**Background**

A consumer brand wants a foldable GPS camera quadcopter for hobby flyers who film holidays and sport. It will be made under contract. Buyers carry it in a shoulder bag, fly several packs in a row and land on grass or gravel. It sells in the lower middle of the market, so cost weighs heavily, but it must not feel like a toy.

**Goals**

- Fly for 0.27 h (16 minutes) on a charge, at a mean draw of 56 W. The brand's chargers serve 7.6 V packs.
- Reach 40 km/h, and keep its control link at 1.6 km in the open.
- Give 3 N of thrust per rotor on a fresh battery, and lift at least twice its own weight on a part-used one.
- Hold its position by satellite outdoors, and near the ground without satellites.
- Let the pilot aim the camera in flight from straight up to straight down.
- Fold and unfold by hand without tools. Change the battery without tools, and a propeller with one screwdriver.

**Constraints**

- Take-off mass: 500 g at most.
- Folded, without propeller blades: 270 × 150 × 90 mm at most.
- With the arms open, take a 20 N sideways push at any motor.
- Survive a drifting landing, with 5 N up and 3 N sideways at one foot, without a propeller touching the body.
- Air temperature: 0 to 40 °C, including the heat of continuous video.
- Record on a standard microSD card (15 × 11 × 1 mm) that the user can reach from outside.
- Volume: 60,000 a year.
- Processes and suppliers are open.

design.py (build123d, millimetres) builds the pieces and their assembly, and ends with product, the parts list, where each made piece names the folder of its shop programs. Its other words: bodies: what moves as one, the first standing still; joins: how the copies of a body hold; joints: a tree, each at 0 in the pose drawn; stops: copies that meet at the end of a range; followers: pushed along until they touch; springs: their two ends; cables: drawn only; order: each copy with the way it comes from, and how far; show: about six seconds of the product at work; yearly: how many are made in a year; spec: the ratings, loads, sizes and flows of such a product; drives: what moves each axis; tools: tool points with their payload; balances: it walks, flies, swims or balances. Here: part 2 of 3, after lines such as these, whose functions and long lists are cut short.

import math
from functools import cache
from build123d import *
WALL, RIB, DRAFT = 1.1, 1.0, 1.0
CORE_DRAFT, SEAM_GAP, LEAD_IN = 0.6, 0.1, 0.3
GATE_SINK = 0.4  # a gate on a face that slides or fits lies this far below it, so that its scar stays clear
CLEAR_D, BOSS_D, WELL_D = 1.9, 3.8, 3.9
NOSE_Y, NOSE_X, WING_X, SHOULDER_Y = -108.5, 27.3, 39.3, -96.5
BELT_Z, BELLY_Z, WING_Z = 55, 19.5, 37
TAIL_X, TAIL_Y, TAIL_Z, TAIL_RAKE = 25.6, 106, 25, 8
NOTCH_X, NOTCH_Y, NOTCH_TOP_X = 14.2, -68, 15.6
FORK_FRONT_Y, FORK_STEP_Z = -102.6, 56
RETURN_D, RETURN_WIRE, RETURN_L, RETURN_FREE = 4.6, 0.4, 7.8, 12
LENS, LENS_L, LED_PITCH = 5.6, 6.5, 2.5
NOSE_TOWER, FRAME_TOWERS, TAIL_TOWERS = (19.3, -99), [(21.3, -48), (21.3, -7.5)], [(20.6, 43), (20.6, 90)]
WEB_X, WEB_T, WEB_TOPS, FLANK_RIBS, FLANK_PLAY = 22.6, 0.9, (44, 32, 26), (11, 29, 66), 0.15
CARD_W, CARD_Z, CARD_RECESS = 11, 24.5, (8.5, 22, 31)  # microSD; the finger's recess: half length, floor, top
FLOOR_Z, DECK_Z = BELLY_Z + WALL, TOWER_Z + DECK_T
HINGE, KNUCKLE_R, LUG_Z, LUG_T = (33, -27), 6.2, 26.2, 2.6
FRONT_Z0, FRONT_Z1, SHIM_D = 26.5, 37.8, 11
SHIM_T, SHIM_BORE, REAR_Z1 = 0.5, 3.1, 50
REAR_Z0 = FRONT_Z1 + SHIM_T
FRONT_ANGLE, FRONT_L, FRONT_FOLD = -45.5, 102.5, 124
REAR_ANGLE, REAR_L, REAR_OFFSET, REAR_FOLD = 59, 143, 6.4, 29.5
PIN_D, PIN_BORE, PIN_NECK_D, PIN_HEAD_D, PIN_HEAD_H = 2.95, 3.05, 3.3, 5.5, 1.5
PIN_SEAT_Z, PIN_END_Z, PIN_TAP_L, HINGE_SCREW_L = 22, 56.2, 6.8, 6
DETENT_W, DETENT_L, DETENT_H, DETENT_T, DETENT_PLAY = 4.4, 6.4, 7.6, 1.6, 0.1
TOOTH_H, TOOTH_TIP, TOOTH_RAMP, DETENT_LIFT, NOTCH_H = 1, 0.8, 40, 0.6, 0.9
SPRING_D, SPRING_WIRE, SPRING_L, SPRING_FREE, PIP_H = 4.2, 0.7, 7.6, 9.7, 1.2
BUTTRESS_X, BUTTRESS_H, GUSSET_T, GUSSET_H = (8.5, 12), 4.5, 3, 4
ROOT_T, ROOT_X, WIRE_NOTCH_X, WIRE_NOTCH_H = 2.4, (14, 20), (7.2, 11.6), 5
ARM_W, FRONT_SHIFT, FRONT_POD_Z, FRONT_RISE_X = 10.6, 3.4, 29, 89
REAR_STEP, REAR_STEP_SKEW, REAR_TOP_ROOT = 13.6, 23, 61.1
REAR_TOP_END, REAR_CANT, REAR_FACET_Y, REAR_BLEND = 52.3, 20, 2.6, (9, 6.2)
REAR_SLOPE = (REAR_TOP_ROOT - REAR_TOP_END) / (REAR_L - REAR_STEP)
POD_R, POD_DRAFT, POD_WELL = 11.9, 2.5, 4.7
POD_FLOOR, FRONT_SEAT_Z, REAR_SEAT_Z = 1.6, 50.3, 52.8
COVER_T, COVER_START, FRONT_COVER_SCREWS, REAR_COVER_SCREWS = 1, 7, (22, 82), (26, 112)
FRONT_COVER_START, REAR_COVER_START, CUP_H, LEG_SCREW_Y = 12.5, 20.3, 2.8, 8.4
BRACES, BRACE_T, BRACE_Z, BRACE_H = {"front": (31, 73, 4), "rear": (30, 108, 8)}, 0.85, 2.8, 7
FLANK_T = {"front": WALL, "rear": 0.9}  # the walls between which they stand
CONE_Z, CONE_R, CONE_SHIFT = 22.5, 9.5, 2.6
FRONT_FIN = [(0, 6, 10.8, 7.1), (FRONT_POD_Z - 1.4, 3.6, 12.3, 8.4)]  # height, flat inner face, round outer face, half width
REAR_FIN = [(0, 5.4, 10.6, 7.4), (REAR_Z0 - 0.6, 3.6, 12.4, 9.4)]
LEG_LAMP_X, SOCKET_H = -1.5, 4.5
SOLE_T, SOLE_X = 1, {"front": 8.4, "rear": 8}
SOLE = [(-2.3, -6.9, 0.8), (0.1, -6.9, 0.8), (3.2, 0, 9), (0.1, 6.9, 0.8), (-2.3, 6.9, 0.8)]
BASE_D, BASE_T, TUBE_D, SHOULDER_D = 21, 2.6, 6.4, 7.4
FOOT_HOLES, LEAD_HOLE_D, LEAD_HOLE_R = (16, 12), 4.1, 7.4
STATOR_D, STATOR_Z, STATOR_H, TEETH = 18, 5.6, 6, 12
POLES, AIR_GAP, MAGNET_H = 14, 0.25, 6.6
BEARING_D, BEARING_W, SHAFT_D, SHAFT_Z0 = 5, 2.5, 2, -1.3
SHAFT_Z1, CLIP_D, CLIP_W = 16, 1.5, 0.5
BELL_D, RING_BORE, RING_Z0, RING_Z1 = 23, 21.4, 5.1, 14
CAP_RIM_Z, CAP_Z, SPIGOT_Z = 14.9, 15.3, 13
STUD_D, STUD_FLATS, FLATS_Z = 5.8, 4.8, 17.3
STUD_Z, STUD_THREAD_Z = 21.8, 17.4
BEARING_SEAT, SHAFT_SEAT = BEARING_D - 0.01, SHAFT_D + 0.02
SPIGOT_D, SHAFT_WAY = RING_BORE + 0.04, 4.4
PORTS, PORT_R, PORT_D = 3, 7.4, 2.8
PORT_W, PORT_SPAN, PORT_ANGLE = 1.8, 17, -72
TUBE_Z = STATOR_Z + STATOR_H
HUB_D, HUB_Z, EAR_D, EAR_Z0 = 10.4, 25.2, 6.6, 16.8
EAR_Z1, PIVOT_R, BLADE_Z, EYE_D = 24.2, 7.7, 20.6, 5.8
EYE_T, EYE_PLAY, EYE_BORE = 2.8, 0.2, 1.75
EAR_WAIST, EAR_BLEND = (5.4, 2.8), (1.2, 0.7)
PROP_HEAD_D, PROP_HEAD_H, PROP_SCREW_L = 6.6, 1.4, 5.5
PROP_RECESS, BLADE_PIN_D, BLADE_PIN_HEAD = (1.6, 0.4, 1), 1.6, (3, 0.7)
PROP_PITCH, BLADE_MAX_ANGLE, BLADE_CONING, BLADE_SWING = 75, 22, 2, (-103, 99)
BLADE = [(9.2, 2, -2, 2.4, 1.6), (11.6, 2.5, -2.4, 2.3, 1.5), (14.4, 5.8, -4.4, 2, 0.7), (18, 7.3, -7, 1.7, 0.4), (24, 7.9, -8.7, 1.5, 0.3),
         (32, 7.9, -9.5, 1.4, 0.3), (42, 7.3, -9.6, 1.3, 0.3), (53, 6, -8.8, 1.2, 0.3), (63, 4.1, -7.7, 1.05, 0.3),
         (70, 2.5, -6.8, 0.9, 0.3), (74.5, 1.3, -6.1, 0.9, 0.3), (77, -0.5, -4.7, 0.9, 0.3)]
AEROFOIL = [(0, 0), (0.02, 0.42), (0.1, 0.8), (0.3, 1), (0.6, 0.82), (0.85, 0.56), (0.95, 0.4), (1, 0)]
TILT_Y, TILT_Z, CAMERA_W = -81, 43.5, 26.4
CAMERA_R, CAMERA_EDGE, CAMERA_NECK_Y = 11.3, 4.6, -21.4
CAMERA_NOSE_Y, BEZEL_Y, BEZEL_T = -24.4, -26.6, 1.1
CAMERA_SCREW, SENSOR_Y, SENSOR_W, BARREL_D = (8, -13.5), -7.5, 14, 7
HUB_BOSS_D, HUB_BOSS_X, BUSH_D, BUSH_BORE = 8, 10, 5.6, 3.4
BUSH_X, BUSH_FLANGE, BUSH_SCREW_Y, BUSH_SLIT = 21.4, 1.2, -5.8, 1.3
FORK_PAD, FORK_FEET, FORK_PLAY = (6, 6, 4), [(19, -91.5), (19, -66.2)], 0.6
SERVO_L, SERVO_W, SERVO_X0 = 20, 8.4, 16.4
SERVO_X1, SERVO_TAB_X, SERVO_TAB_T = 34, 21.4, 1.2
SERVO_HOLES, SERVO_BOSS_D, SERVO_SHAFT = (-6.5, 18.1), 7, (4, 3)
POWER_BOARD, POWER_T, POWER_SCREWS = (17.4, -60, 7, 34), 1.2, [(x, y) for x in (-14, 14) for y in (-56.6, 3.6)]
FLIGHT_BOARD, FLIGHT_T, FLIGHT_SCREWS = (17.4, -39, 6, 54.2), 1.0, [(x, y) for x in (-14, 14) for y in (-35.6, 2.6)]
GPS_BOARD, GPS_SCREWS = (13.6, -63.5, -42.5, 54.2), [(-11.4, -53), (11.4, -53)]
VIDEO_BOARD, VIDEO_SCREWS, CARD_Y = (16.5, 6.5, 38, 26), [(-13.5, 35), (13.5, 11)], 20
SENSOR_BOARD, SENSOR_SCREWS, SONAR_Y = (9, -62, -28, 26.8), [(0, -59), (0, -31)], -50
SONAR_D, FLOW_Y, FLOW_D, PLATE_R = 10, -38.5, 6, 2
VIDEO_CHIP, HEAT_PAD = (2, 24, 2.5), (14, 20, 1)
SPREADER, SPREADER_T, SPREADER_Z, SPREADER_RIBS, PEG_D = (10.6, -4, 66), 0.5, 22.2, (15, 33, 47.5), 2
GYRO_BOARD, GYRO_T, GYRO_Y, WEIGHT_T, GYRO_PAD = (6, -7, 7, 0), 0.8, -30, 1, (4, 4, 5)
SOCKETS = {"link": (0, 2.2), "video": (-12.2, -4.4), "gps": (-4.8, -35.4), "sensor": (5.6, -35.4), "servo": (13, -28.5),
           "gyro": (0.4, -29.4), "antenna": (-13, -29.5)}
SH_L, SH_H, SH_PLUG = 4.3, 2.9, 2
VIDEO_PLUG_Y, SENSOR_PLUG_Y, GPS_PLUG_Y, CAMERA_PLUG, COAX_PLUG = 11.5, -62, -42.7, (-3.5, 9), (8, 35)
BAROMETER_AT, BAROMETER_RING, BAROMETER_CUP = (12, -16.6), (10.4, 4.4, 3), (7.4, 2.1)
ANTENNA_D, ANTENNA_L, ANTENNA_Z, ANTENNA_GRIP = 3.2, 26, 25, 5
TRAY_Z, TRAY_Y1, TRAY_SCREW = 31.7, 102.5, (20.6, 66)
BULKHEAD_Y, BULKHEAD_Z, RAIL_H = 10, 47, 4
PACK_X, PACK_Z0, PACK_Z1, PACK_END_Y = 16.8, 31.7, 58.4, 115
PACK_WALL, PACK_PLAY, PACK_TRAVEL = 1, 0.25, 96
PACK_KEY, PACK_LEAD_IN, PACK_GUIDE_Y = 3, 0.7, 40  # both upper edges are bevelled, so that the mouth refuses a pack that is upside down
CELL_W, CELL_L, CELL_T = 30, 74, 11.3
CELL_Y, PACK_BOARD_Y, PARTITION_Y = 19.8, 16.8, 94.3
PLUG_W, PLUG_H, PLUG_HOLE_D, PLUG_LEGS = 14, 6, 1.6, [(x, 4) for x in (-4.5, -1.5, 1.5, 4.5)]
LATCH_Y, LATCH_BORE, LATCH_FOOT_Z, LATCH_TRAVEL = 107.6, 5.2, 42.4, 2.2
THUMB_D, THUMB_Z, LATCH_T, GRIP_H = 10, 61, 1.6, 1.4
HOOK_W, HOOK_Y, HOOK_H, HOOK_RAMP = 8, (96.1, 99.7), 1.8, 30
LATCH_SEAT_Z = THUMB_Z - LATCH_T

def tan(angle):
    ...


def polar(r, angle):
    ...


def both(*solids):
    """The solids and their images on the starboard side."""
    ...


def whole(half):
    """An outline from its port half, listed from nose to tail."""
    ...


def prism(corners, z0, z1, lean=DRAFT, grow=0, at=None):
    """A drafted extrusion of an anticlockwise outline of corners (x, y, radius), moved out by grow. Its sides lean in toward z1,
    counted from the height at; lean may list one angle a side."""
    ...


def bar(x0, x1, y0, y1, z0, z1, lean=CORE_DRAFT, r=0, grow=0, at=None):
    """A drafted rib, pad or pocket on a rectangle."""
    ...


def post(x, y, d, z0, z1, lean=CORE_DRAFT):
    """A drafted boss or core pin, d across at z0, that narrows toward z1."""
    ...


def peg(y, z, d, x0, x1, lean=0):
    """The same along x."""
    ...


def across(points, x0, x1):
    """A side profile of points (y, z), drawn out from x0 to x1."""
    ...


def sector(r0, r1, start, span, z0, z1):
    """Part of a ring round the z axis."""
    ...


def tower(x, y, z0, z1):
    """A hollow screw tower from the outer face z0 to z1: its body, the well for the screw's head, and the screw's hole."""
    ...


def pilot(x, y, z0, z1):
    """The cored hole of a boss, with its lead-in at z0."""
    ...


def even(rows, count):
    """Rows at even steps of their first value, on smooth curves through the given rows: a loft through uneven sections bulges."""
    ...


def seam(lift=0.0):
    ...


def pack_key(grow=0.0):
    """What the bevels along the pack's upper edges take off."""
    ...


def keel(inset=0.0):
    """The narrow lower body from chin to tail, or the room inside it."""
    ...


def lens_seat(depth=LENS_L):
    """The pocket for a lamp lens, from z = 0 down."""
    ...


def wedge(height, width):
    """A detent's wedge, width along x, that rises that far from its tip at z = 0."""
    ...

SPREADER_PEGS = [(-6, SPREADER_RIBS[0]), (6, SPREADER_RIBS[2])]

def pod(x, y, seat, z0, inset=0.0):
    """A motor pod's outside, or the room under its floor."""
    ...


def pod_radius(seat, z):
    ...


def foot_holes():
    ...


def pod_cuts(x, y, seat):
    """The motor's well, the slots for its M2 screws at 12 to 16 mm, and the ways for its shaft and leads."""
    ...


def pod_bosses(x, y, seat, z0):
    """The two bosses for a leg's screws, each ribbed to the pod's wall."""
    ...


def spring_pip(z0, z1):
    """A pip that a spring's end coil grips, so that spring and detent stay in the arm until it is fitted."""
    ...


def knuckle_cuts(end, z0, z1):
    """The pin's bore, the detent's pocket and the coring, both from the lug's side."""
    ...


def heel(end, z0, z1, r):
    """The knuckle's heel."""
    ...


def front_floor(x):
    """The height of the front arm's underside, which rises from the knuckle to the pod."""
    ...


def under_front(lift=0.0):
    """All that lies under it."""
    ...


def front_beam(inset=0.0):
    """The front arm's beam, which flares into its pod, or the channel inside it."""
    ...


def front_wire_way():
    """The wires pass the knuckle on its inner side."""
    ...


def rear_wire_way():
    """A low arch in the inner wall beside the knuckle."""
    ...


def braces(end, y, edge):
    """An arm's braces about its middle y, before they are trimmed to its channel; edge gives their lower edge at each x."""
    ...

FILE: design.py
def make_front_arm():
    with BuildPart() as arm:
        add([front_beam(), pod(FRONT_L, 0, FRONT_SEAT_Z, FRONT_Z0 - 1)])
        add([front_beam(WALL), pod(FRONT_L, 0, FRONT_SEAT_Z, FRONT_Z0 - 4, WALL)], mode=Mode.SUBTRACT)
        add(under_front(), mode=Mode.SUBTRACT)
        add([post(0, 0, 2 * KNUCKLE_R, FRONT_Z0, FRONT_Z1), heel("front", FRONT_Z0, FRONT_Z1, 1.6)])
        # A thick roof ties the inner wall to the knuckle, over the wires
        low, high = FRONT_Z1 - ROOT_T, FRONT_Z1 - WALL / 2
        thick = prism([(-1, low), (ROOT_X[0], low), (ROOT_X[1], high), (-1, high)], -ARM_W, ARM_W, 0).moved(Plane.XZ.location)
        add([solid & front_beam(WALL / 2) for solid in (thick, *braces("front", FRONT_SHIFT, lambda x: front_floor(x) + BRACE_Z))])
        add(front_wire_way(), mode=Mode.SUBTRACT)
        # The wall that meets the buttress is upright there, and solid behind
        flank, end = FRONT_SHIFT - ARM_W / 2, BUTTRESS_X[1]
        backing = bar(KNUCKLE_R - 0.8, end, flank, 1.2, FRONT_Z0, FRONT_Z1, -CORE_DRAFT) & front_beam(WALL / 2)
        add([solid - under_front() for solid in (backing, bar(KNUCKLE_R - 0.8, end, flank, flank + WALL, FRONT_Z0, LUG_Z + BUTTRESS_H, 0))])
        add([post(x, FRONT_SHIFT, BOSS_D - 0.3, front_floor(x) + CUP_H, FRONT_Z1 + 3, -CORE_DRAFT) & front_beam(WALL / 2)
             for x in FRONT_COVER_SCREWS])
        add(pod_bosses(FRONT_L, 0, FRONT_SEAT_Z, FRONT_POD_Z + CUP_H))
        add(knuckle_cuts("front", FRONT_Z0, FRONT_Z1) + pod_cuts(FRONT_L, 0, FRONT_SEAT_Z), mode=Mode.SUBTRACT)
        add([pilot(x, FRONT_SHIFT, front_floor(x) + CUP_H, FRONT_Z1 - 0.95) for x in FRONT_COVER_SCREWS], mode=Mode.SUBTRACT)
        add([pilot(FRONT_L, side * LEG_SCREW_Y, FRONT_POD_Z + CUP_H, FRONT_POD_Z + CUP_H + 9) for side in (1, -1)], mode=Mode.SUBTRACT)
    return arm.part


def rear_beam(inset=0.0, z0=REAR_Z0):
    """The rear arm's beam, low at its root and canted on top like the roof, or the channel inside it."""
    half = ARM_W / 2 - inset * FLANK_T["rear"] / WALL
    beam = bar(KNUCKLE_R - 0.4 if inset else 0, REAR_L - 2 * inset - 1, -half, half, z0, 70, DRAFT, at=REAR_Z0)
    beam = beam.split(Plane((REAR_STEP, 0, REAR_TOP_ROOT - 1.05 * inset), z_dir=(REAR_SLOPE, -tan(REAR_CANT), 1)), Keep.BOTTOM)
    facet = REAR_TOP_ROOT + REAR_FACET_Y * tan(REAR_CANT) - inset  # a level strip along the inner edge
    beam = beam.split(Plane((REAR_STEP, 0, facet), z_dir=(REAR_SLOPE, 0, 1)), Keep.BOTTOM)
    step = [(-10, -8), (REAR_STEP - 8 * tan(REAR_STEP_SKEW), -8), (REAR_STEP + 8 * tan(REAR_STEP_SKEW), 8), (-10, 8)]
    beam = beam - prism(step, REAR_Z1 - ROOT_T * inset / WALL, 72, -DRAFT, inset)
    edges = [e for e in beam.edges() if e.length > 100 and e.center().Z > REAR_Z1 and abs(e.center().Y) > REAR_FACET_Y + 1]
    return beam if inset else beam.fillet(0.7, edges)


def rear_blend():
    """The concave sweep from the beam's top up to the pod's rim."""
    (reach, drop), half = REAR_BLEND, ARM_W / 2 - 0.02
    r, top = POD_R - 0.3, REAR_SEAT_Z + POD_WELL - 0.3
    sweep = Edge.make_three_point_arc((r, 0, top), (r + 0.36 * reach, 0, top - 0.66 * drop), (r + reach, 0, top - drop))
    foot = Wire.make_polygon([(r + reach, 0, top - drop), (r + reach, 0, top - drop - 3), (r, 0, top - drop - 3), (r, 0, top)], close=False)
    ring = Solid.revolve(Face(Wire([sweep, *foot.edges()])), 360, Axis.Z).moved(Pos(REAR_L, REAR_OFFSET))
    return ring & bar(REAR_L - 30, REAR_L - 1, -half, half, REAR_Z0, 70, DRAFT)


def make_rear_arm():
    with BuildPart() as arm:
        add([rear_beam(), rear_blend(), pod(REAR_L, REAR_OFFSET, REAR_SEAT_Z, REAR_Z0), post(0, 0, 2 * KNUCKLE_R, REAR_Z0, REAR_Z1)])
        well = post(REAR_L, REAR_OFFSET, 2 * POD_R + 0.6, REAR_SEAT_Z - POD_FLOOR, 70, 0)
        add([rear_beam(WALL, REAR_Z0 - 1) - well, pod(REAR_L, REAR_OFFSET, REAR_SEAT_Z, REAR_Z0 - 1, WALL)], mode=Mode.SUBTRACT)
        # Thick walls where the beam is low
        y, out = ARM_W / 2 - ROOT_T, ARM_W / 2 - FLANK_T["rear"] + 0.1
        outline = [(KNUCKLE_R - 2, y), (ROOT_X[0], y), (ROOT_X[1], out), (ROOT_X[1], ARM_W), (KNUCKLE_R - 2, ARM_W)]
        wall = prism(outline, REAR_Z0, 70, -DRAFT)
        add([solid & rear_beam(WALL / 2) for solid in (wall, wall.mirror(Plane.XZ))])
        add([brace & rear_beam(WALL / 2)
             for brace in braces("rear", 0, lambda x: REAR_TOP_ROOT - REAR_SLOPE * (x - REAR_STEP) - WALL - BRACE_H)])
        add(rear_wire_way(), mode=Mode.SUBTRACT)
        add(heel("rear", REAR_Z0, REAR_Z1, 0.5))
        add([post(x, 0, BOSS_D - 0.3, REAR_Z0 + CUP_H, 66, -CORE_DRAFT) & rear_beam(WALL / 2) for x in REAR_COVER_SCREWS])
        add(pod_bosses(REAR_L, REAR_OFFSET, REAR_SEAT_Z, REAR_Z0 + CUP_H))
        add(knuckle_cuts("rear", REAR_Z0, REAR_Z1) + pod_cuts(REAR_L, REAR_OFFSET, REAR_SEAT_Z), mode=Mode.SUBTRACT)
        add([pilot(x, 0, REAR_Z0 + CUP_H, REAR_Z0 + CUP_H + 9) for x in REAR_COVER_SCREWS], mode=Mode.SUBTRACT)
        add([pilot(REAR_L, REAR_OFFSET + side * LEG_SCREW_Y, REAR_Z0 + CUP_H, REAR_Z0 + CUP_H + 9) for side in (1, -1)], mode=Mode.SUBTRACT)
    return arm.part


def other_hand(piece):
    with BuildPart() as image:
        add(piece)
        mirror(about=Plane.XZ, mode=Mode.REPLACE)
    return image.part


def make_front_arm_right():
    return other_hand(make_front_arm())


def make_rear_arm_right():
    return other_hand(make_rear_arm())


def screw_cup(x, y, z0, top):
    """A sunk seat for a screw's head: its body, its well and its hole."""
    return post(x, y, WELL_D + 1.6, top, z0, -DRAFT), post(x, y, WELL_D - 0.3, top - 1, z0 - 8, -DRAFT), post(x, y, CLEAR_D, top - 2,
                                                                                                              top + 1, 0)


def arm_cover(start, end, screws, flank, rise=0.0):
    """The strip that closes an arm's channel from below, and rises by that angle."""
    half, seats = ARM_W / 2 - flank - 0.15, [(x, (x - COVER_START) * tan(rise)) for x in screws]
    with BuildPart() as cover:
        add(bar(start, end, -half, half, 0, COVER_T, 2, 1).rotate(Axis((COVER_START, 0, 0), (0, -1, 0)), rise))
        add([screw_cup(x, 0, z + COVER_T / 2, z + CUP_H)[0] for x, z in seats])
        add([cut for x, z in seats for cut in screw_cup(x, 0, z, z + CUP_H)[1:]], mode=Mode.SUBTRACT)
    return cover.part


FRONT_RISE = math.degrees(math.atan2(FRONT_POD_Z - FRONT_Z0, FRONT_RISE_X - COVER_START))


def make_front_cover():
    return arm_cover(FRONT_COVER_START, FRONT_RISE_X, FRONT_COVER_SCREWS, FLANK_T["front"], FRONT_RISE)


def make_rear_cover():
    return arm_cover(REAR_COVER_START, REAR_L - pod_radius(REAR_SEAT_Z, REAR_Z0) - 0.1, REAR_COVER_SCREWS, FLANK_T["rear"])


def fin(rows, inset=0.0, z0=SOLE_T, z1=None):
    """A leg's blade, flat toward the arm and round outside, or the hollow in it."""
    sections = []
    for z in (z0, z1 or rows[1][0]):
        _, flat, out, half = (a + (b - a) * z / rows[1][0] for a, b in zip(*rows))
        flat, out, half = flat + inset, out - inset, half - inset
        side = out - half * half / 21
        edges = Wire.make_polygon([(side, half, z), (flat, half, z), (flat, -half, z), (side, -half, z)], close=False).edges()
        face = Face(Wire([*edges, Edge.make_three_point_arc((side, -half, z), (out, 0, z), (side, half, z))]))
        sections.append(face.fillet_2d(0.3 if inset else 0.8, face.vertices()).outer_wire())
    return Solid.make_loft(sections, ruled=True)


def leg_cone(inset=0.0):
    r = pod_radius(FRONT_SEAT_Z, FRONT_POD_Z) - inset
    rings = [(CONE_SHIFT, CONE_R - 0.6 * inset, CONE_Z + inset), (0, r - 0.05, FRONT_POD_Z - 0.9 + 0.55 * inset),
             (0, r, FRONT_POD_Z + inset)]
    return Solid.make_loft([Wire.make_circle(r, Plane((x, 0, z), x_dir=(-1, 0, 0), z_dir=(0, 0, 1))) for x, r, z in rings], ruled=True)


def leg_lamp(z):
    return Location(Plane((LEG_LAMP_X, 0, z), x_dir=(1, 0, 0), z_dir=(0, 0, -1)))


def leg_fittings(z0, top):
    """What a leg's floor at z0 carries: two screw seats and the status lamp's socket; the bodies, then the cuts."""
    cups = [screw_cup(0, side * LEG_SCREW_Y, z0 + WALL / 2, top) for side in (1, -1)]
    socket = bar(LEG_LAMP_X - LENS / 2, LEG_LAMP_X + LENS / 2, -LENS / 2, LENS / 2, z0 + SOCKET_H, z0 + WALL / 2, -DRAFT, 0.6, 1)
    return [socket, *[cup[0] for cup in cups]], [lens_seat().moved(leg_lamp(z0)), *[cut for cup in cups for cut in cup[1:]]]


def make_front_leg():
    bodies, cuts = leg_fittings(CONE_Z, FRONT_POD_Z + CUP_H)
    with BuildPart() as leg:
        add([leg_cone(), fin(FRONT_FIN)])
        add([leg_cone(WALL), fin(FRONT_FIN, 1.15, SOLE_T + 1.5, CONE_Z + WALL + 0.3)], mode=Mode.SUBTRACT)
        add([body & (leg_cone(WALL / 2) + post(0, 0, 23.4, FRONT_POD_Z, FRONT_POD_Z + 5, 0)) for body in bodies])
        add(cuts, mode=Mode.SUBTRACT)
    return leg.part


def make_rear_leg():
    bodies, cuts = leg_fittings(REAR_Z0 - WALL, REAR_Z0 + CUP_H)
    with BuildPart() as leg:
        add([post(0, 0, 2 * pod_radius(REAR_SEAT_Z, REAR_Z0), REAR_Z0, REAR_Z0 - WALL, 2), fin(REAR_FIN), *bodies])
        add([fin(REAR_FIN, 1.15, SOLE_T + 1.5, REAR_Z0 + 0.2), *cuts], mode=Mode.SUBTRACT)
    return leg.part


def make_sole():
    with BuildPart() as sole:
        add(prism(SOLE, 0, SOLE_T, 0))
    return sole.part


def make_detent():
    """The sprung wedge of a hinge, its tooth below z = 0. Two long cheeks beside the spring guide it."""
    w, room = DETENT_W / 2 - GATE_SINK, SPRING_D / 2 + 0.1
    with BuildPart() as detent:
        add(bar(-w, w, -DETENT_L / 2, DETENT_L / 2, 0, DETENT_H, r=0.3))
        add(bar(-DETENT_W, DETENT_W, -room, room, DETENT_T, DETENT_H + 1, -CORE_DRAFT), mode=Mode.SUBTRACT)
        add([wedge(TOOTH_H, 2 * w).moved(Pos(0, 0, -TOOTH_H)), spring_pip(DETENT_T, DETENT_T + PIP_H)])
    return detent.part


def tube(outer, bore, length):
    with BuildPart() as piece:
        with BuildSketch():
            Circle(outer / 2)
            Circle(bore / 2, mode=Mode.SUBTRACT)
        extrude(amount=length)
    return piece.part


def make_detent_spring():
    return tube(SPRING_D, SPRING_D - 2 * SPRING_WIRE, SPRING_L)


def make_shim():
    return tube(SHIM_D, SHIM_BORE, SHIM_T)


def turned(profile):
    """A round piece from its half section of points (r, z)."""
    with BuildPart() as piece:
        with BuildSketch(Plane.XZ):
            Polygon(*profile, align=None)
        revolve(axis=Axis.Z)
    return piece.part


def hinge_pin_profile():
    r, h, neck, length = PIN_HEAD_D / 2, PIN_HEAD_H, LUG_Z - PIN_SEAT_Z, PIN_END_Z - PIN_SEAT_Z
    return [(0, -h), (r - 0.3, -h), (r, 0.3 - h), (r, 0), (PIN_NECK_D / 2, 0), (PIN_NECK_D / 2, neck - 0.5), (PIN_D / 2, neck - 0.1),
            (PIN_D / 2, length - 0.6), (PIN_D / 2 - 0.2, length), (0, length)]


def make_hinge_pin():
    """A post, tapped M2 at its end: its screw draws the frame down on the springs, then seats and leaves the arms their play."""
    # The knurl on its neck is drawn plain
    with BuildPart() as pin:
        add(turned(hinge_pin_profile()))
        with Locations((0, 0, PIN_END_Z - PIN_SEAT_Z)):
            Hole(1, PIN_TAP_L)
            Hole(0.8, PIN_TAP_L + 0.8)
    return pin.part


# ---------------------------------------------------------------- motor and propeller
def base_outside():
    """The motor base's outside from the tube's end to the foot."""
    return [(TUBE_D / 2 - 0.2, TUBE_Z), (TUBE_D / 2, TUBE_Z - 0.2), (TUBE_D / 2, STATOR_Z), (SHOULDER_D / 2, STATOR_Z),
            (SHOULDER_D / 2, BASE_T), (BASE_D / 2 - 0.2, BASE_T), (BASE_D / 2, BASE_T - 0.2), (BASE_D / 2, 0)]


def make_motor_base():
    """Foot and bearing tube of the motor."""
    r, way = BEARING_SEAT / 2, SHAFT_WAY / 2
    with BuildPart() as base:
        add(turned([*base_outside(), (r + 0.15, 0), (r, 0.15), (r, BEARING_W), (way, BEARING_W), (way, TUBE_Z - BEARING_W),
                    (r, TUBE_Z - BEARING_W), (r, TUBE_Z - 0.15), (r + 0.15, TUBE_Z)]))
        with BuildSketch():
            with Locations(*foot_holes()):
                Circle(1)
            with Locations((-LEAD_HOLE_R, 0)):
                Circle(LEAD_HOLE_D / 2)
        extrude(amount=BASE_T, mode=Mode.SUBTRACT)
    return base.part


def stator_section():
    with BuildSketch() as section:
        Circle(STATOR_D / 2)
        Circle(STATOR_D / 2 - 0.7, mode=Mode.SUBTRACT)
        with PolarLocations(STATOR_D / 2, TEETH, 180 / TEETH):
            Rectangle(3, 1.2, mode=Mode.SUBTRACT)
        with PolarLocations(STATOR_D / 2 - 2.7, TEETH):
            Rectangle(4.6, 1.2)
        Circle(TUBE_D / 2 + 1.2)
        Circle(TUBE_D / 2 + 0.02, mode=Mode.SUBTRACT)
    return section.sketch


def make_stator_core():
    with BuildPart() as core:
        extrude(stator_section().moved(Pos(0, 0, STATOR_Z)), STATOR_H)
        chamfer([edge for edge in core.edges().filter_by(GeomType.CIRCLE) if edge.radius < TUBE_D / 2 + 0.1], 0.2)
    return core.part


def make_winding():
    """Twelve coils round the teeth and the ring of their links."""
    with BuildPart() as winding:
        with BuildSketch(Plane.YZ.offset(5), mode=Mode.PRIVATE) as turn:
            with Locations((0, STATOR_Z + STATOR_H / 2)):
                RectangleRounded(2.5, STATOR_H + 2.2, 1)
                Rectangle(1.2, STATOR_H, mode=Mode.SUBTRACT)
        coil = extrude(turn.sketch, 3.1, mode=Mode.PRIVATE)
        with PolarLocations(0, TEETH):
            add(coil)
        add(tube(15.6, 12, 0.8).moved(Pos(0, 0, STATOR_Z - 1.5)))
    return winding.part


def make_lead_sleeve():
    return tube(LEAD_HOLE_D - 0.04, 3.4, BASE_T + 1)


def make_magnets():
    """Fourteen magnets on their comb."""
    r0, r1, z0 = STATOR_D / 2 + AIR_GAP, RING_BORE / 2 - 0.02, STATOR_Z + (STATOR_H - MAGNET_H) / 2
    with BuildPart() as magnets:
        add([sector(r0, r1, 360 / POLES * k, 20, z0, z0 + MAGNET_H) for k in range(POLES)])
        add(tube(2 * r1, 2 * r1 - 1.2, 0.6).moved(Pos(0, 0, z0)))
    return magnets.part


def flux_ring_profile():
    r, bore = BELL_D / 2, RING_BORE / 2
    return [(bore, RING_Z0), (r - 0.15, RING_Z0), (r, RING_Z0 + 0.15), (r, RING_Z1 - 0.15), (r - 0.15, RING_Z1), (bore + 0.2, RING_Z1),
            (bore, RING_Z1 - 0.2)]


def make_flux_ring():
    return turned(flux_ring_profile())


def port_ends():
    return [[polar(PORT_R, PORT_ANGLE + 360 / PORTS * k + side * PORT_SPAN) for side in (-1, 1)] for k in range(PORTS)]


def cap_top():
    """The cap's outside from the stud's end to the rim."""
    r = BELL_D / 2
    return [(STUD_D / 2 - 0.3, STUD_Z), (STUD_D / 2, STUD_Z - 0.3), (STUD_D / 2, CAP_Z), (HUB_D / 2 + 0.3, CAP_Z), (r - 0.4, CAP_RIM_Z),
            (r, CAP_RIM_Z - 0.4), (r, RING_Z1)]


def cap_underside():
    """From the boss that bears on the upper bearing's inner ring to the spigot's lead-in."""
    return [(1.45, TUBE_Z), (1.45, TUBE_Z + 0.3), (3.2, SPIGOT_Z), (SPIGOT_D / 2 - 0.2, SPIGOT_Z), (SPIGOT_D / 2, SPIGOT_Z + 0.2)]


def make_bell_cap():
    bore = SHAFT_D / 2
    with BuildPart() as cap:
        add(turned([(bore, TUBE_Z), *cap_underside(), (SPIGOT_D / 2, RING_Z1), *reversed(cap_top()),
                    (1.5, STUD_Z), (1.5, STUD_THREAD_Z), (1.25, STUD_THREAD_Z), (1.25, SHAFT_Z1 + 0.5), (bore, SHAFT_Z1 + 0.35)]))
        with BuildSketch(Plane.XY.offset(FLATS_Z)):  # driving flats
            with GridLocations(STUD_FLATS + 2, 1, 2, 1):
                Rectangle(2, STUD_D)
        extrude(amount=STUD_Z - CAP_Z, mode=Mode.SUBTRACT)
        with BuildSketch(Plane.XY.offset(TUBE_Z)):
            for a, b in port_ends():
                with Locations(a, b):
                    Circle(PORT_D / 2)
                SlotArc(Edge.make_line(a, b), PORT_W)
        extrude(amount=CAP_Z - TUBE_Z, mode=Mode.SUBTRACT)
    return cap.part


def shaft_profile(d):
    r = d / 2
    return [(0, SHAFT_Z0), (r - 0.2, SHAFT_Z0), (r, SHAFT_Z0 + 0.2), (r, SHAFT_Z1 - 0.2), (r - 0.2, SHAFT_Z1), (0, SHAFT_Z1)]


def make_motor_shaft():
    with BuildPart() as shaft:
        add(turned(shaft_profile(SHAFT_SEAT)))
        add(tube(SHAFT_D + 1, SHAFT_D, TUBE_Z - SHAFT_Z0).moved(Pos(0, 0, SHAFT_Z0)), mode=Mode.SUBTRACT)
        add(tube(SHAFT_D + 1, CLIP_D, CLIP_W).moved(Pos(0, 0, -CLIP_W)), mode=Mode.SUBTRACT)
    return shaft.part


def make_bearing_inner():
    return turned([(SHAFT_D / 2, 0), (1.45, 0), (1.45, 0.6), (1.75, 0.9), (1.75, BEARING_W - 0.9), (1.45, BEARING_W - 0.6),
                   (1.45, BEARING_W), (SHAFT_D / 2, BEARING_W)])


def make_bearing_outer():
    r = BEARING_D / 2
    return turned([(2.1, 0), (r - 0.12, 0), (r, 0.12), (r, BEARING_W - 0.12), (r - 0.12, BEARING_W), (2.1, BEARING_W),
                   (2.1, BEARING_W - 0.2), (1.5, BEARING_W - 0.2), (1.5, BEARING_W - 0.58), (1.78, BEARING_W - 0.88), (1.78, 0.88),
                   (1.5, 0.58), (1.5, 0.2), (2.1, 0.2)])


def hub_jaws():
    """The room between the ears in which the blades swing, on the +x side."""
    h = EYE_T / 2 + EYE_PLAY / 2
    return bar(PIVOT_R - EYE_D / 2 - 0.25, PIVOT_R + EAR_D, -HUB_D, HUB_D, BLADE_Z - h, BLADE_Z + h, 0)


def make_hub():
    with BuildPart() as hub:
        add([post(0, 0, HUB_D + 0.2, BLADE_Z, CAP_Z), post(0, 0, HUB_D + 0.2, BLADE_Z, HUB_Z)])
        fillet(hub.faces().filter_by(Axis.Z).sort_by(Axis.Z)[-1].edges(), 0.5)
        # The ears are waisted, and blend into the boss at their sides and on top
        half, (x, y), (reach, rise) = EAR_D / 2, EAR_WAIST, EAR_BLEND
        ear = [(x - 2.6, -y - 1.4), (x, -y, 1.5), (x + 1.4, -half, 2), (PIVOT_R + half, -half, half - 0.3)]
        ear += [(c[0], -c[1], *c[2:]) for c in reversed(ear)]
        blend = post(0, 0, HUB_D + 2 * reach, EAR_Z1, EAR_Z1 + rise, 62) & prism(ear, BLADE_Z, HUB_Z)
        add(both(*[prism(ear, BLADE_Z, z) for z in (EAR_Z0, EAR_Z1)], blend))
        add(both(hub_jaws()), mode=Mode.SUBTRACT)
        flats = bar(-STUD_FLATS / 2, STUD_FLATS / 2, -HUB_D, HUB_D, FLATS_Z + 0.2, STUD_Z + 1, 0, 0, 0.08) + post(0, 0, HUB_D, CAP_Z - 1,
                                                                                                                  FLATS_Z + 0.2, 0)
        add(post(0, 0, STUD_D + 0.15, STUD_Z + 0.2, CAP_Z - 1, -CORE_DRAFT) & flats, mode=Mode.SUBTRACT)
        add(post(0, 0, STUD_D + 0.9, CAP_Z, CAP_Z + 0.5, 45), mode=Mode.SUBTRACT)  # lead-in for the stud
        add([post(0, 0, PROP_HEAD_D + 0.3, HUB_Z - PROP_HEAD_H, HUB_Z + 1, -DRAFT), post(0, 0, 3.3, STUD_Z, HUB_Z, 0),
             *both(post(PIVOT_R, 0, BLADE_PIN_D - 0.015, EAR_Z0, EAR_Z1, 0))], mode=Mode.SUBTRACT)
    return hub.part


def cross(arm, w):
    """The outline of a cross recess."""
    half = [(arm, -w), (arm, w), (w, w), (w, arm), (-w, arm), (-w, w)]
    return half + [(-x, -y) for x, y in half]


def prop_screw_profile(thread):
    r = PROP_HEAD_D / 2
    return [(0, -PROP_SCREW_L), (thread / 2 - 0.3, -PROP_SCREW_L), (thread / 2, 0.3 - PROP_SCREW_L), (thread / 2, 0), (r, 0),
            (r, PROP_HEAD_H - 0.2), (r - 0.2, PROP_HEAD_H), (0, PROP_HEAD_H)]


def make_prop_screw():
    """M3, with a wide flat head and a cross recess."""
    with BuildPart() as screw:
        add(turned(prop_screw_profile(3)))
        with BuildSketch(Plane.XY.offset(PROP_HEAD_H)):
            Polygon(*cross(*PROP_RECESS[:2]), align=None)
        extrude(amount=-PROP_RECESS[2], mode=Mode.SUBTRACT)
    return screw.part


def blade_pin_profile():
    r, (d, h), length = BLADE_PIN_D / 2, BLADE_PIN_HEAD, EAR_Z1 - EAR_Z0
    return [(0, -h), (d / 2 - 0.2, -h), (d / 2, 0.2 - h), (d / 2, 0), (r, 0), (r, length - 0.2), (r - 0.2, length), (0, length)]


def make_blade_pin():
    # The knurl under its head, which grips the hub's lower ear, is drawn plain
    return turned(blade_pin_profile())


def camber(row, share):
    """The point of a blade's mean line at that share of the chord behind the leading edge."""
    r, lead, trail = row[:3]
    y, arch = lead + (trail - lead) * share, 0.045 * (lead - trail) * min((r - BLADE[0][0]) / 9, 1)
    slope = min(PROP_PITCH / (2 * math.pi * r), tan(BLADE_MAX_ANGLE)) * min(max(r - BLADE[1][0] + 0.5, 0) / 6, 1)
    return Vector(r - PIVOT_R, y, y * slope + arch * 4 * share * (1 - share) + max(r - BLADE[2][0], 0) * tan(BLADE_CONING))


def make_blade():
    """The blade of an anticlockwise rotor, from its pivot."""
    sections, skin = [], [(1, *point) for point in reversed(AEROFOIL)] + [(-1, *point) for point in AEROFOIL[1:]]
    for row in even(BLADE, 30):
        thick, edge = row[3:]
        points = [camber(row, share) + Vector(0, 0, side * (edge * share + (thick - 0.3 * edge) * full) / 2) for side, share, full in skin]
        curve = Edge.make_spline(points, parameters=[1 - side * math.sqrt(share) for side, share, _ in skin])
        sections.append(Wire([curve, Edge.make_line(points[-1], points[0])]))
    with BuildPart() as blade:
        add(Solid.make_loft(sections))
        Cylinder(EYE_D / 2, EYE_T, rotation=(0, 0, 180))
        Hole(EYE_BORE / 2)
        split(bisect_by=Plane.YZ.offset(GATE_SINK - EYE_D / 2))  # the gate's flat
    return blade.part


def make_blade_clockwise():
    return other_hand(make_blade())


# ---------------------------------------------------------------- camera
def camera_body(inset=0.0, front=CAMERA_NECK_Y):
    """The upper half of the camera's case, round behind its axis, or the room inside it."""
    r, half = CAMERA_R - inset, CAMERA_W / 2 - inset
    side = Wire([Edge.make_three_point_arc((-20, *polar(r, -30)), (-20, *polar(r, 30)), (-20, 0, r)),
                 *Wire.make_polygon([(-20, 0, r), (-20, front, r), (-20, front, -r / 2), (-20, *polar(r, -30))], close=False).edges()])
    solid = Solid.extrude(Face(side), (40, 0, 0)) & bar(-half, half, -40, 20, -r, 20, DRAFT, at=0)
    solid = solid.fillet(CAMERA_EDGE - inset,
                         [e for e in solid.edges() if abs(e.center().X) > half - 1 and e.center().Z > 0 and e.center().Y > front + 0.5])
    return solid.split(Plane.XY, Keep.TOP)


def camera_half():
    """What both halves of the case share: shell, neck for the bezel, trunnion bosses and the slot for the sensor board."""
    neck = camera_body(BEZEL_T + 0.05, CAMERA_NOSE_Y)
    with BuildPart() as half:
        add([camera_body() & bar(-20, 20, CAMERA_NECK_Y, 20, 0, 20, CORE_DRAFT), neck])
        add([camera_body(WALL, CAMERA_NECK_Y + 1), camera_body(BEZEL_T + 1.05, CAMERA_NOSE_Y - 1)], mode=Mode.SUBTRACT)
        inside = both(bar(HUB_BOSS_X, CAMERA_W, -HUB_BOSS_D / 2, HUB_BOSS_D / 2, 0, HUB_BOSS_D / 2 + 8, -DRAFT))
        inside += [bar(-SENSOR_W / 2 - 1.4, SENSOR_W / 2 + 1.4, SENSOR_Y - 1.6, SENSOR_Y + 1.6, SENSOR_W / 2 - 1.2, 14, -DRAFT)]
        add([solid & camera_body(WALL / 2, CAMERA_NECK_Y + 1) for solid in inside])
        add([boss.split(Plane.XY, Keep.TOP) for boss in both(peg(0, 0, HUB_BOSS_D, CAMERA_W / 2 - 1, NOTCH_X - 0.3))])
        d, flats = SERVO_SHAFT  # the halves spring a little on the servo's flats, so that the camera has no backlash
        drive = peg(0, 0, d + 0.15, HUB_BOSS_X - 1, NOTCH_X) & bar(0, 20, -5, 5, 0.02 - flats / 2, flats / 2 - 0.02, 0)
        add([drive, peg(0, 0, BUSH_D + 0.06, -NOTCH_X, 1 - HUB_BOSS_X),
             bar(-SENSOR_W / 2, SENSOR_W / 2, SENSOR_Y - 0.5, SENSOR_Y + 0.5, SENSOR_W / 2, 0, 0, 0, 0.06)], mode=Mode.SUBTRACT)
    return half.part


def make_camera_top():
    x, y = CAMERA_SCREW
    with BuildPart() as top:
        add(camera_half())
        add([boss & camera_body(WALL / 2) for boss in both(post(x, y, BOSS_D, 0, 14, -CORE_DRAFT))])
        add(both(pilot(x, y, 0, 8.5)), mode=Mode.SUBTRACT)
    return top.part


def make_camera_bottom():
    body, well, hole = tower(*CAMERA_SCREW, -CAMERA_R, 0)
    with BuildPart() as bottom:
        add(camera_half().mirror(Plane.XY))
        add([boss & camera_body(WALL / 2).mirror(Plane.XY)
             for boss in both(body + bar(CAMERA_SCREW[0], CAMERA_W, CAMERA_SCREW[1] - 2.6, CAMERA_SCREW[1] + 2.6, -0.5, -CAMERA_R,
                                         -CORE_DRAFT))])
        add(both(well, hole), mode=Mode.SUBTRACT)
    return bottom.part


def camera_outline(y0, y1, inset, lean=DRAFT, r=CAMERA_EDGE):
    """The camera's section drawn out along y."""
    return bar(-CAMERA_W / 2, CAMERA_W / 2, -CAMERA_R, CAMERA_R, -y0, -y1, lean, r, -inset).moved(Plane.XZ.location)


def make_bezel():
    with BuildPart() as bezel:
        add(camera_outline(CAMERA_NECK_Y, BEZEL_Y, 0, 1))
        fillet(bezel.faces().sort_by(Axis.Y)[0].edges(), 0.6)
        add([camera_outline(CAMERA_NECK_Y, CAMERA_NOSE_Y - WALL, BEZEL_T - 0.02, 0.5), camera_outline(CAMERA_NOSE_Y, BEZEL_Y, 1.7, 0)],
            mode=Mode.SUBTRACT)
    return bezel.part


def make_camera_face():
    front = CAMERA_NOSE_Y - WALL - 0.6
    with BuildPart() as face:
        add([camera_outline(CAMERA_NOSE_Y, CAMERA_NOSE_Y - WALL, BEZEL_T + 0.15, 0), camera_outline(CAMERA_NOSE_Y, front, 1.8, 0)])
        add(bar(-7.6, 7.6, -7.2, 7.2, -front + 0.1, -front - 0.3, 30, 5.4).moved(Plane.XZ.location), mode=Mode.SUBTRACT)
        add([post(0, 0, BARREL_D + 3.6, -front, -front - 0.9, 63).moved(Plane.XZ.location),
             post(0, 0, BARREL_D + 0.2, -front, -CAMERA_NOSE_Y, 0).moved(Plane.XZ.location)], mode=Mode.SUBTRACT)
        split(bisect_by=Plane.XY.offset(BEZEL_T + 0.15 + GATE_SINK - CAMERA_R))  # the gate's flat, behind the bezel's lip
    return face.part


def make_lens_module():
    """Sensor board, holder and M7 lens barrel."""
    with BuildPart() as module:
        with BuildSketch(Plane.XZ.offset(-SENSOR_Y - 0.5)):
            Rectangle(SENSOR_W, SENSOR_W)
        extrude(amount=1)
        with BuildSketch(Plane.XZ.offset(-SENSOR_Y)):
            RectangleRounded(9, 9, 1)
        extrude(amount=6)
        front = -CAMERA_NOSE_Y + 0.9
        add(turned([(0, -SENSOR_Y), (BARREL_D / 2, -SENSOR_Y), (BARREL_D / 2, front), (2.4, front), (2, front - 0.5), (1, front - 0.2),
                    (0, front - 0.1)]).moved(Plane.XZ.location))
    return module.part


def bush_slit():
    return bar(-BUSH_SLIT / 2, BUSH_SLIT / 2, 0, BUSH_D, HUB_BOSS_X - BUSH_X, BUSH_FLANGE + 1, -CORE_DRAFT)


def make_pivot_bush():
    """The hollow trunnion through which the camera's cable runs. It is slit, to go over the cable and to spring in its close bore."""
    bore, length, taper = BUSH_BORE / 2, BUSH_X - HUB_BOSS_X, tan(CORE_DRAFT)
    r = BUSH_D / 2 + (BUSH_X - NOTCH_X) * taper
    tip, mouth = r - length * taper, bore + length * taper
    with BuildPart() as bush:
        with BuildSketch():
            Circle(r + 1.2)
            with Locations((0, BUSH_SCREW_Y / 2 - 1)):
                SlotCenterToCenter(-BUSH_SCREW_Y - 2, BOSS_D, rotation=90)
            Circle(r, mode=Mode.SUBTRACT)
            with Locations((0, BUSH_SCREW_Y)):
                Circle(CLEAR_D / 2, mode=Mode.SUBTRACT)
        extrude(amount=BUSH_FLANGE)
        add(turned([(bore, -length), (tip - 0.3, -length), (tip, 0.3 - length), (r, 0), (r, BUSH_FLANGE), (mouth + 0.4, BUSH_FLANGE),
                    (mouth, BUSH_FLANGE - 0.4)]))
        add(bush_slit(), mode=Mode.SUBTRACT)
    return bush.part

def fork_room():
    return [bar(-NOTCH_X, NOTCH_X, NOSE_Y, NOTCH_Y, 10, 70, -0.5, 3, 0, TILT_Z),
            bar(-NOTCH_X + 0.6, NOTCH_X - 0.6, NOTCH_Y - 6, NOTCH_Y + 1.3, FORK_STEP_Z, 70, -DRAFT, 1.5)]


def make_fork():
    """The liner of the camera's recess: it carries the trunnion on one side and the servo on the other."""
    x, foot = NOTCH_X + WALL, FLOOR_Z + FORK_PAD[2]
    with BuildPart() as fork:
        add([bar(-x - 0.1, x + 0.1, FORK_FRONT_Y, NOTCH_Y + rear, 64, z, 0.5, 0, 0, FORK_STEP_Z)
             for rear, z in ((1.35, FLOOR_Z), (2.5, FORK_STEP_Z - WALL))])
        add(bar(NOTCH_X + 0.1, x + 0.1, NOTCH_Y, TILT_Y + SERVO_HOLES[1] + 2.4, 64, TILT_Z - 3, 0.5, 0, 0, FORK_STEP_Z))
        add(seam(SEAM_GAP - FORK_PLAY), mode=Mode.INTERSECT)
        add(keel(WALL + FORK_PLAY), mode=Mode.INTERSECT)
        # feet, servo seat and trunnion bore
        half = FORK_PAD[0] / 2 + 0.2
        add(both(*[bar(NOTCH_X + WALL / 2, fx + half, y - half, y + half, foot, foot + 1.4, 0) for fx, y in FORK_FEET]))
        add([peg(TILT_Y + y, TILT_Z, BOSS_D, SERVO_TAB_X, x - 0.6, -DRAFT) for y in SERVO_HOLES]
            + [peg(TILT_Y + y, TILT_Z, d, -BUSH_X, 0.6 - x, -DRAFT) for y, d in ((0, BUSH_D + 2.8), (BUSH_SCREW_Y, BOSS_D))])
        add(fork_room(), mode=Mode.SUBTRACT)
        add([pilot(TILT_Y + y, TILT_Z, SERVO_TAB_X, x + 0.3).moved(Plane.YZ.location) for y in SERVO_HOLES], mode=Mode.SUBTRACT)
        add(pilot(TILT_Y + BUSH_SCREW_Y, TILT_Z, -BUSH_X, -x - 0.3).moved(Plane.YZ.location), mode=Mode.SUBTRACT)
        add([peg(TILT_Y, TILT_Z, SERVO_BOSS_D + 0.2, 12, 18), peg(TILT_Y, TILT_Z, BUSH_D + 0.12, 1 - NOTCH_X, -BUSH_X - 1, -CORE_DRAFT)],
            mode=Mode.SUBTRACT)
    return fork.part


def make_servo():
    """Micro servo, from its axis."""
    h = SERVO_W / 2
    with BuildPart() as servo:
        add(bar(SERVO_X0, SERVO_X1, -h, SERVO_L - h, -h, h, 0))
        add([bar(SERVO_TAB_X, SERVO_TAB_X + SERVO_TAB_T, SERVO_HOLES[0] - 2, SERVO_HOLES[1] + 2, -h, h, 0),
             peg(0, 0, SERVO_BOSS_D, NOTCH_X + 0.2, SERVO_X0)])
        add([*[peg(y, 0, CLEAR_D, SERVO_X0, SERVO_X1) for y in SERVO_HOLES], peg(0, 0, SERVO_SHAFT[0] + 0.06, NOTCH_X, SERVO_X0 + 3)],
            mode=Mode.SUBTRACT)
    return servo.part


def make_servo_shaft():
    d, flats = SERVO_SHAFT
    with BuildPart() as shaft:
        add(peg(0, 0, d, HUB_BOSS_X, SERVO_X0 + 3))
        add([bar(0, NOTCH_X, -d, d, side * flats / 2, side * d, 0) for side in (1, -1)], mode=Mode.SUBTRACT)
        chamfer(shaft.faces().sort_by(Axis.X)[0].edges(), 0.3)
    return shaft.part


# ---------------------------------------------------------------- battery
def make_tray():
    x, (sx, sy), floor = PACK_X + PACK_PLAY, TRAY_SCREW, TRAY_Z - WALL
    with BuildPart() as tray:
        add(bar(-x - RIB - 0.1, x + RIB + 0.1, BULKHEAD_Y - WALL, TRAY_Y1, floor, TRAY_Z, 0))
        # The floor's end and both rails lead the pack in
        add(across([(TRAY_Y1 - 2, TRAY_Z), (TRAY_Y1, TRAY_Z - 0.5), (TRAY_Y1, TRAY_Z)], -TAIL_X, TAIL_X), mode=Mode.SUBTRACT)
        out, end = x + RIB + 0.1, TRAY_Y1 - 3
        rail = [(x, BULKHEAD_Y - WALL), (out, BULKHEAD_Y - WALL), (out, end), (x + 0.5, end), (x, end - 2)]
        add(both(prism(rail, TRAY_Z, TRAY_Z + RAIL_H, CORE_DRAFT), bar(x, sx + 2.6, sy - 3, sy + 3, floor, TRAY_Z, 0)))
        add(bar(-x - RIB - 0.1, x + RIB + 0.1, BULKHEAD_Y - WALL, BULKHEAD_Y, TRAY_Z, BULKHEAD_Z, 0.55))
        add(bar(-PLUG_W / 2 - 0.4, PLUG_W / 2 + 0.4, 0, BULKHEAD_Y + 2, POWER_BOARD[3] + POWER_T - 0.4, 60, -DRAFT), mode=Mode.SUBTRACT)
        add(both(*[bar(x - 0.3, 30, y - 3.6, y + 3.6, floor - 1, 45, -DRAFT) for _, y in TAIL_TOWERS],
                 post(sx, sy, CLEAR_D, floor, TRAY_Z, 0)), mode=Mode.SUBTRACT)
        # Windows; over the video module the floor is whole, and keeps its heat from the cells
        add([bar(-11, 11, y, y + 25, floor - 1, TRAY_Z + 1, 0, 3) for y in (44, 72)], mode=Mode.SUBTRACT)
    return tray.part


def pack_plan(z0, z1, inset=0.0):
    return prism(whole([(PACK_X, BULKHEAD_Y, 1.5), (PACK_X, PACK_END_Y, 4)]), z0, z1, CORE_DRAFT, -inset, PACK_Z0)


def pack_body(z0, inset=0.0):
    """The pack's case with its key and the lead-in at its nose, or the room inside it."""
    y = BULKHEAD_Y + PACK_LEAD_IN + 0.25 + inset * math.sqrt(2)
    nose = across([(y + 1, PACK_Z1 + 1), (y - 4, PACK_Z1 + 1), (y - 4, PACK_Z1 - 4)], -TAIL_X, TAIL_X)
    return pack_plan(z0, PACK_Z1 - inset, inset) - [nose, *pack_key(-inset)]


def latch_holes():
    """In the case's top, for the thumb's button and for the hook."""
    z = PACK_Z1 - PACK_WALL
    return [post(0, LATCH_Y, THUMB_D + 0.4, z, z + 2, 0), bar(-HOOK_W / 2, HOOK_W / 2, *HOOK_Y, z, z + 2, 0, 0, 0.25)]


def make_pack_case():
    rim = PACK_Z0 + PACK_WALL
    with BuildPart() as case:
        add(pack_body(rim))
        add([pack_body(rim - 1, PACK_WALL), *latch_holes()], mode=Mode.SUBTRACT)
        # The partition is welded to the base like the rim, and shuts the cells off from the latch's holes
        add(bar(-PACK_X, PACK_X, PARTITION_Y + 0.2, PARTITION_Y + 1.1, rim, PACK_Z1, -0.5) & pack_body(rim, PACK_WALL / 2))
        add(bar(-PLUG_W / 2, PLUG_W / 2, BULKHEAD_Y - 1, BULKHEAD_Y + 3, rim - 1, POWER_BOARD[3] + POWER_T + PLUG_H + 0.2, DRAFT, 0, 0.4),
            mode=Mode.SUBTRACT)
    return case.part


def make_pack_base():
    # The ridge that melts into the case's rim in ultrasonic welding is drawn flat
    rim, x = PACK_Z0 + PACK_WALL, PACK_X - PACK_WALL - 0.12
    with BuildPart() as base:
        add(pack_plan(PACK_Z0, rim))
        y, z = BULKHEAD_Y + PACK_LEAD_IN, PACK_Z0
        add(across([(y, z), (y - 2, z + 2), (y - 2, z)], -TAIL_X, TAIL_X), mode=Mode.SUBTRACT)
        add(bar(4 - PACK_X, PACK_X - 4, PACK_END_Y - 3, PACK_END_Y - 1, z, z - GRIP_H, 10, 0.5))
        for y0, y1 in ((BULKHEAD_Y + 1.8, BULKHEAD_Y + 6), (HOOK_Y[1], LATCH_Y)):
            add(both(bar(x - RIB, x, y0, y1, rim - 0.5, rim + 1)))
        # The cross on which the latch slides and its spring stands; its foot is the latch's stop
        for reach, top in ((LATCH_BORE / 2 - 0.1, LATCH_SEAT_Z - RETURN_L), (LATCH_BORE / 2 + 1.6, LATCH_FOOT_Z - LATCH_TRAVEL)):
            blade = bar(-reach, reach, -RIB / 2, RIB / 2, top, rim, -CORE_DRAFT, at=LATCH_SEAT_Z - RETURN_L)
            add([blade.moved(Pos(0, LATCH_Y) * Rot(0, 0, turn)) for turn in (0, 90)])
    return base.part


def make_latch():
    """A button on a long sleeve that covers its spring, and an arm with the hook, whose lead-in faces the nose."""
    top, (y0, y1), tip = PACK_Z1 - PACK_WALL, HOOK_Y, PACK_Z1 + HOOK_H
    low = top - LATCH_T
    with BuildPart() as latch:
        add(post(0, LATCH_Y, THUMB_D, top, THUMB_Z))
        fillet(latch.edges().sort_by(Axis.Z)[-1], 0.6)
        add([post(0, LATCH_Y, THUMB_D + 1.4, low, top, 0), post(0, LATCH_Y, LATCH_BORE + 2.3, low, LATCH_FOOT_Z),
             bar(-HOOK_W / 2, HOOK_W / 2, y0, LATCH_Y, low, top, 0)])
        add(across([(y0, top), (y1, top), (y1, tip), (y0 + HOOK_H / tan(HOOK_RAMP), tip), (y0, PACK_Z1)], -HOOK_W / 2, HOOK_W / 2))
        add(across([(y0 + 1, low), (LATCH_Y, low - 10), (LATCH_Y, low)], -2, 2)
            & bar(-0.7, 0.7, y0, LATCH_Y, low, LATCH_FOOT_Z))  # gusset
        add([post(0, LATCH_Y, LATCH_BORE, LATCH_SEAT_Z, LATCH_FOOT_Z, -CORE_DRAFT)], mode=Mode.SUBTRACT)
    return latch.part


def make_return_spring():
    return tube(RETURN_D, RETURN_D - 2 * RETURN_WIRE, RETURN_L)


def make_cell():
    with BuildPart() as cell:
        Box(CELL_W, CELL_L, CELL_T, align=(Align.CENTER, Align.MIN, Align.MIN))
        fillet(cell.edges().filter_by(Axis.Y), 2)
    return cell.part


def pad(width, length, thickness):
    with BuildPart() as piece:
        with BuildSketch():
            RectangleRounded(width, length, PAD_R)
        extrude(amount=thickness)
    return piece.part


PAD_R = 1
CELL_PAD = (CELL_W - 6, CELL_L - 12, 3)  # soft foam, squeezed 30% by the case; the cells swell into it
BOARD_PAD = (CELL_W - 16, 2 * CELL_T - 3, CELL_Y - PACK_BOARD_Y - 1)


def make_cell_pad():
    return pad(*CELL_PAD)


def make_board_pad():
    return pad(*BOARD_PAD)


def make_barometer_foam():
    """A ring of open-cell foam round the barometer, which breathes through it."""
    return tube(*BAROMETER_RING)


def make_fork_pad():
    return pad(*FORK_PAD)


def make_gyro_pad():
    return pad(*GYRO_PAD)


def make_thermal_pad():
    return pad(*HEAT_PAD)


def plug_blades(grow=0.0):
    z = POWER_BOARD[3] + POWER_T + PLUG_H / 2
    return [bar(x - 0.35, x + 0.35, BULKHEAD_Y - 3, BULKHEAD_Y + 5.5 + grow, z - 1.7 - grow, z + 1.7 + grow, 0) for x, _ in PLUG_LEGS]


def make_pack_board():
    """Protection board with the pack's four-blade socket."""
    rim, y = PACK_Z0 + PACK_WALL, PACK_BOARD_Y
    with BuildPart() as board:
        add([bar(-CELL_W / 2, CELL_W / 2, y, y + 1, rim, PACK_Z1 - PACK_KEY - 0.5, 0),
             bar(-PLUG_W / 2, PLUG_W / 2, BULKHEAD_Y + 0.3, y, rim, POWER_BOARD[3] + POWER_T + PLUG_H, 0)])
        add([bar(x - 2.5, x + 2.5, y - 1.2, y, 45, 50, 0) for x in (-8, 0, 8)])
        add(plug_blades(0.3), mode=Mode.SUBTRACT)
    return board.part


def make_battery_plug():
    z = POWER_BOARD[3] + POWER_T
    with BuildPart() as plug:
        add([bar(-PLUG_W / 2, PLUG_W / 2, POWER_BOARD[2] - 6, BULKHEAD_Y - 0.3, z, z + PLUG_H, 0), *plug_blades(),
             *[post(x, y, PLUG_HOLE_D - 0.3, z, POWER_BOARD[3] - 1, 0) for x, y in PLUG_LEGS]])
    return plug.part


# ---------------------------------------------------------------- boards and sensors
def bare_board(board, thickness, screws, z=0.0):
    half, y0, y1, _ = board
    with BuildPart() as piece:
        with BuildSketch(Plane.XY.offset(z)):
            with Locations((0, (y0 + y1) / 2)):
                RectangleRounded(2 * half, y1 - y0, PLATE_R)
            for place in screws:
                with Locations(place):
                    Circle(1.1, mode=Mode.SUBTRACT)
        extrude(amount=thickness)
    return piece.part


def make_power_board():
    with BuildPart() as board:
        add(bare_board(POWER_BOARD, POWER_T, POWER_SCREWS))
        with Locations(*PLUG_LEGS):
            Hole(PLUG_HOLE_D / 2)
    return board.part


def make_flight_board():
    return bare_board(FLIGHT_BOARD, FLIGHT_T, FLIGHT_SCREWS)


def make_gyro_board():
    return bare_board(GYRO_BOARD, GYRO_T, [])


def make_gyro_weight():
    return bare_board(GYRO_BOARD, WEIGHT_T, [])


def make_heat_spreader():
    half, y0, y1 = SPREADER
    with BuildPart() as plate:
        with BuildSketch():
            with Locations((0, (y0 + y1) / 2)):
                RectangleRounded(2 * half, y1 - y0, PLATE_R)
            with Locations(*SPREADER_PEGS):
                Circle(PEG_D / 2, mode=Mode.SUBTRACT)
        extrude(amount=SPREADER_T)
    return plate.part


def sh_socket(x, y, z, ways, inward, up=1):
    """A side-entry JST SH socket on the face z with its plug in it, whose wires leave at y."""
    half, mouth = ways / 2 + 1, y + inward * SH_PLUG
    return [bar(x - half, x + half, mouth, mouth + inward * SH_L, z, z + up * SH_H, 0),
            bar(x - half + 0.5, x + half - 0.5, y, mouth, z + up * 0.3, z + up * (SH_H - 0.3), 0)]


def make_gps():
    _, y0, y1, z = GPS_BOARD
    y = (y0 + y1) / 2
    with BuildPart() as gps:
        add([bare_board(GPS_BOARD, 1, GPS_SCREWS, z), bar(-9, 9, y - 9, y + 9, z + 1, z + 5, 0, 1.5), post(0.8, y, 2, z + 5, z + 5.5, 0),
             bar(-7, 7, y - 7, y + 3, z - 2.2, z, 0), *sh_socket(SOCKETS["gps"][0], GPS_PLUG_Y, z, 6, -1, -1)])
    return gps.part


def make_video_board():
    """Processor and push-push card socket below; on top the memory, and the sockets of the ribbon, the camera and both antennas."""
    z, (x, y, h), (cx, cy), mouth = VIDEO_BOARD[3], VIDEO_CHIP, CAMERA_PLUG, WEB_T + 0.5 - WEB_X
    with BuildPart() as video:
        add([bare_board(VIDEO_BOARD, 1, VIDEO_SCREWS, z), bar(mouth, -8, CARD_Y - 7, CARD_Y + 7, CARD_Z - 0.4, z, 0),
             bar(x - 7.5, x + 7.5, y - 10.5, y + 10.5, z - h, z, 0), bar(x - 4, x + 6, y - 6, y + 6, z + 1, z + 2, 0),
             *sh_socket(SOCKETS["video"][0], VIDEO_PLUG_Y, z + 1, 4, 1), bar(cx - 2.4, cx + 2.4, cy, cy + 6, z + 1, z + 2.4, 0),
             *both(post(*COAX_PLUG, 2.4, z + 1, z + 3.2, 0))])
        add(bar(mouth, -9.6, CARD_Y - CARD_W / 2 - 0.1, CARD_Y + CARD_W / 2 + 0.1, CARD_Z, CARD_Z + 1, 0), mode=Mode.SUBTRACT)
    return video.part


def make_belly_sensor():
    z = SENSOR_BOARD[3]
    with BuildPart() as sensor:
        add([bare_board(SENSOR_BOARD, 1, SENSOR_SCREWS, z), post(0, SONAR_Y, SONAR_D, z, BELLY_Z + 0.2, 0),
             post(0, FLOW_Y, FLOW_D, z, BELLY_Z + 0.2, 0), bar(-3.5, 3.5, FLOW_Y - 4, FLOW_Y + 3, z + 1, z + 2, 0),
             *sh_socket(SOCKETS["sensor"][0], SENSOR_PLUG_Y, z + 1, 4, 1)])
        add([post(0, SONAR_Y, SONAR_D - 1.6, BELLY_Z, BELLY_Z + 0.7, 0), post(0, FLOW_Y, FLOW_D - 2.4, BELLY_Z, BELLY_Z + 0.9, 30)],
            mode=Mode.SUBTRACT)
    return sensor.part


def make_antenna():
    return turned([(0, -ANTENNA_L / 2), (ANTENNA_D / 2, -ANTENNA_L / 2), (ANTENNA_D / 2, -2), (1, -1), (1, 1), (ANTENNA_D / 2, 2),
                   (ANTENNA_D / 2, ANTENNA_L / 2), (0, ANTENNA_L / 2)])
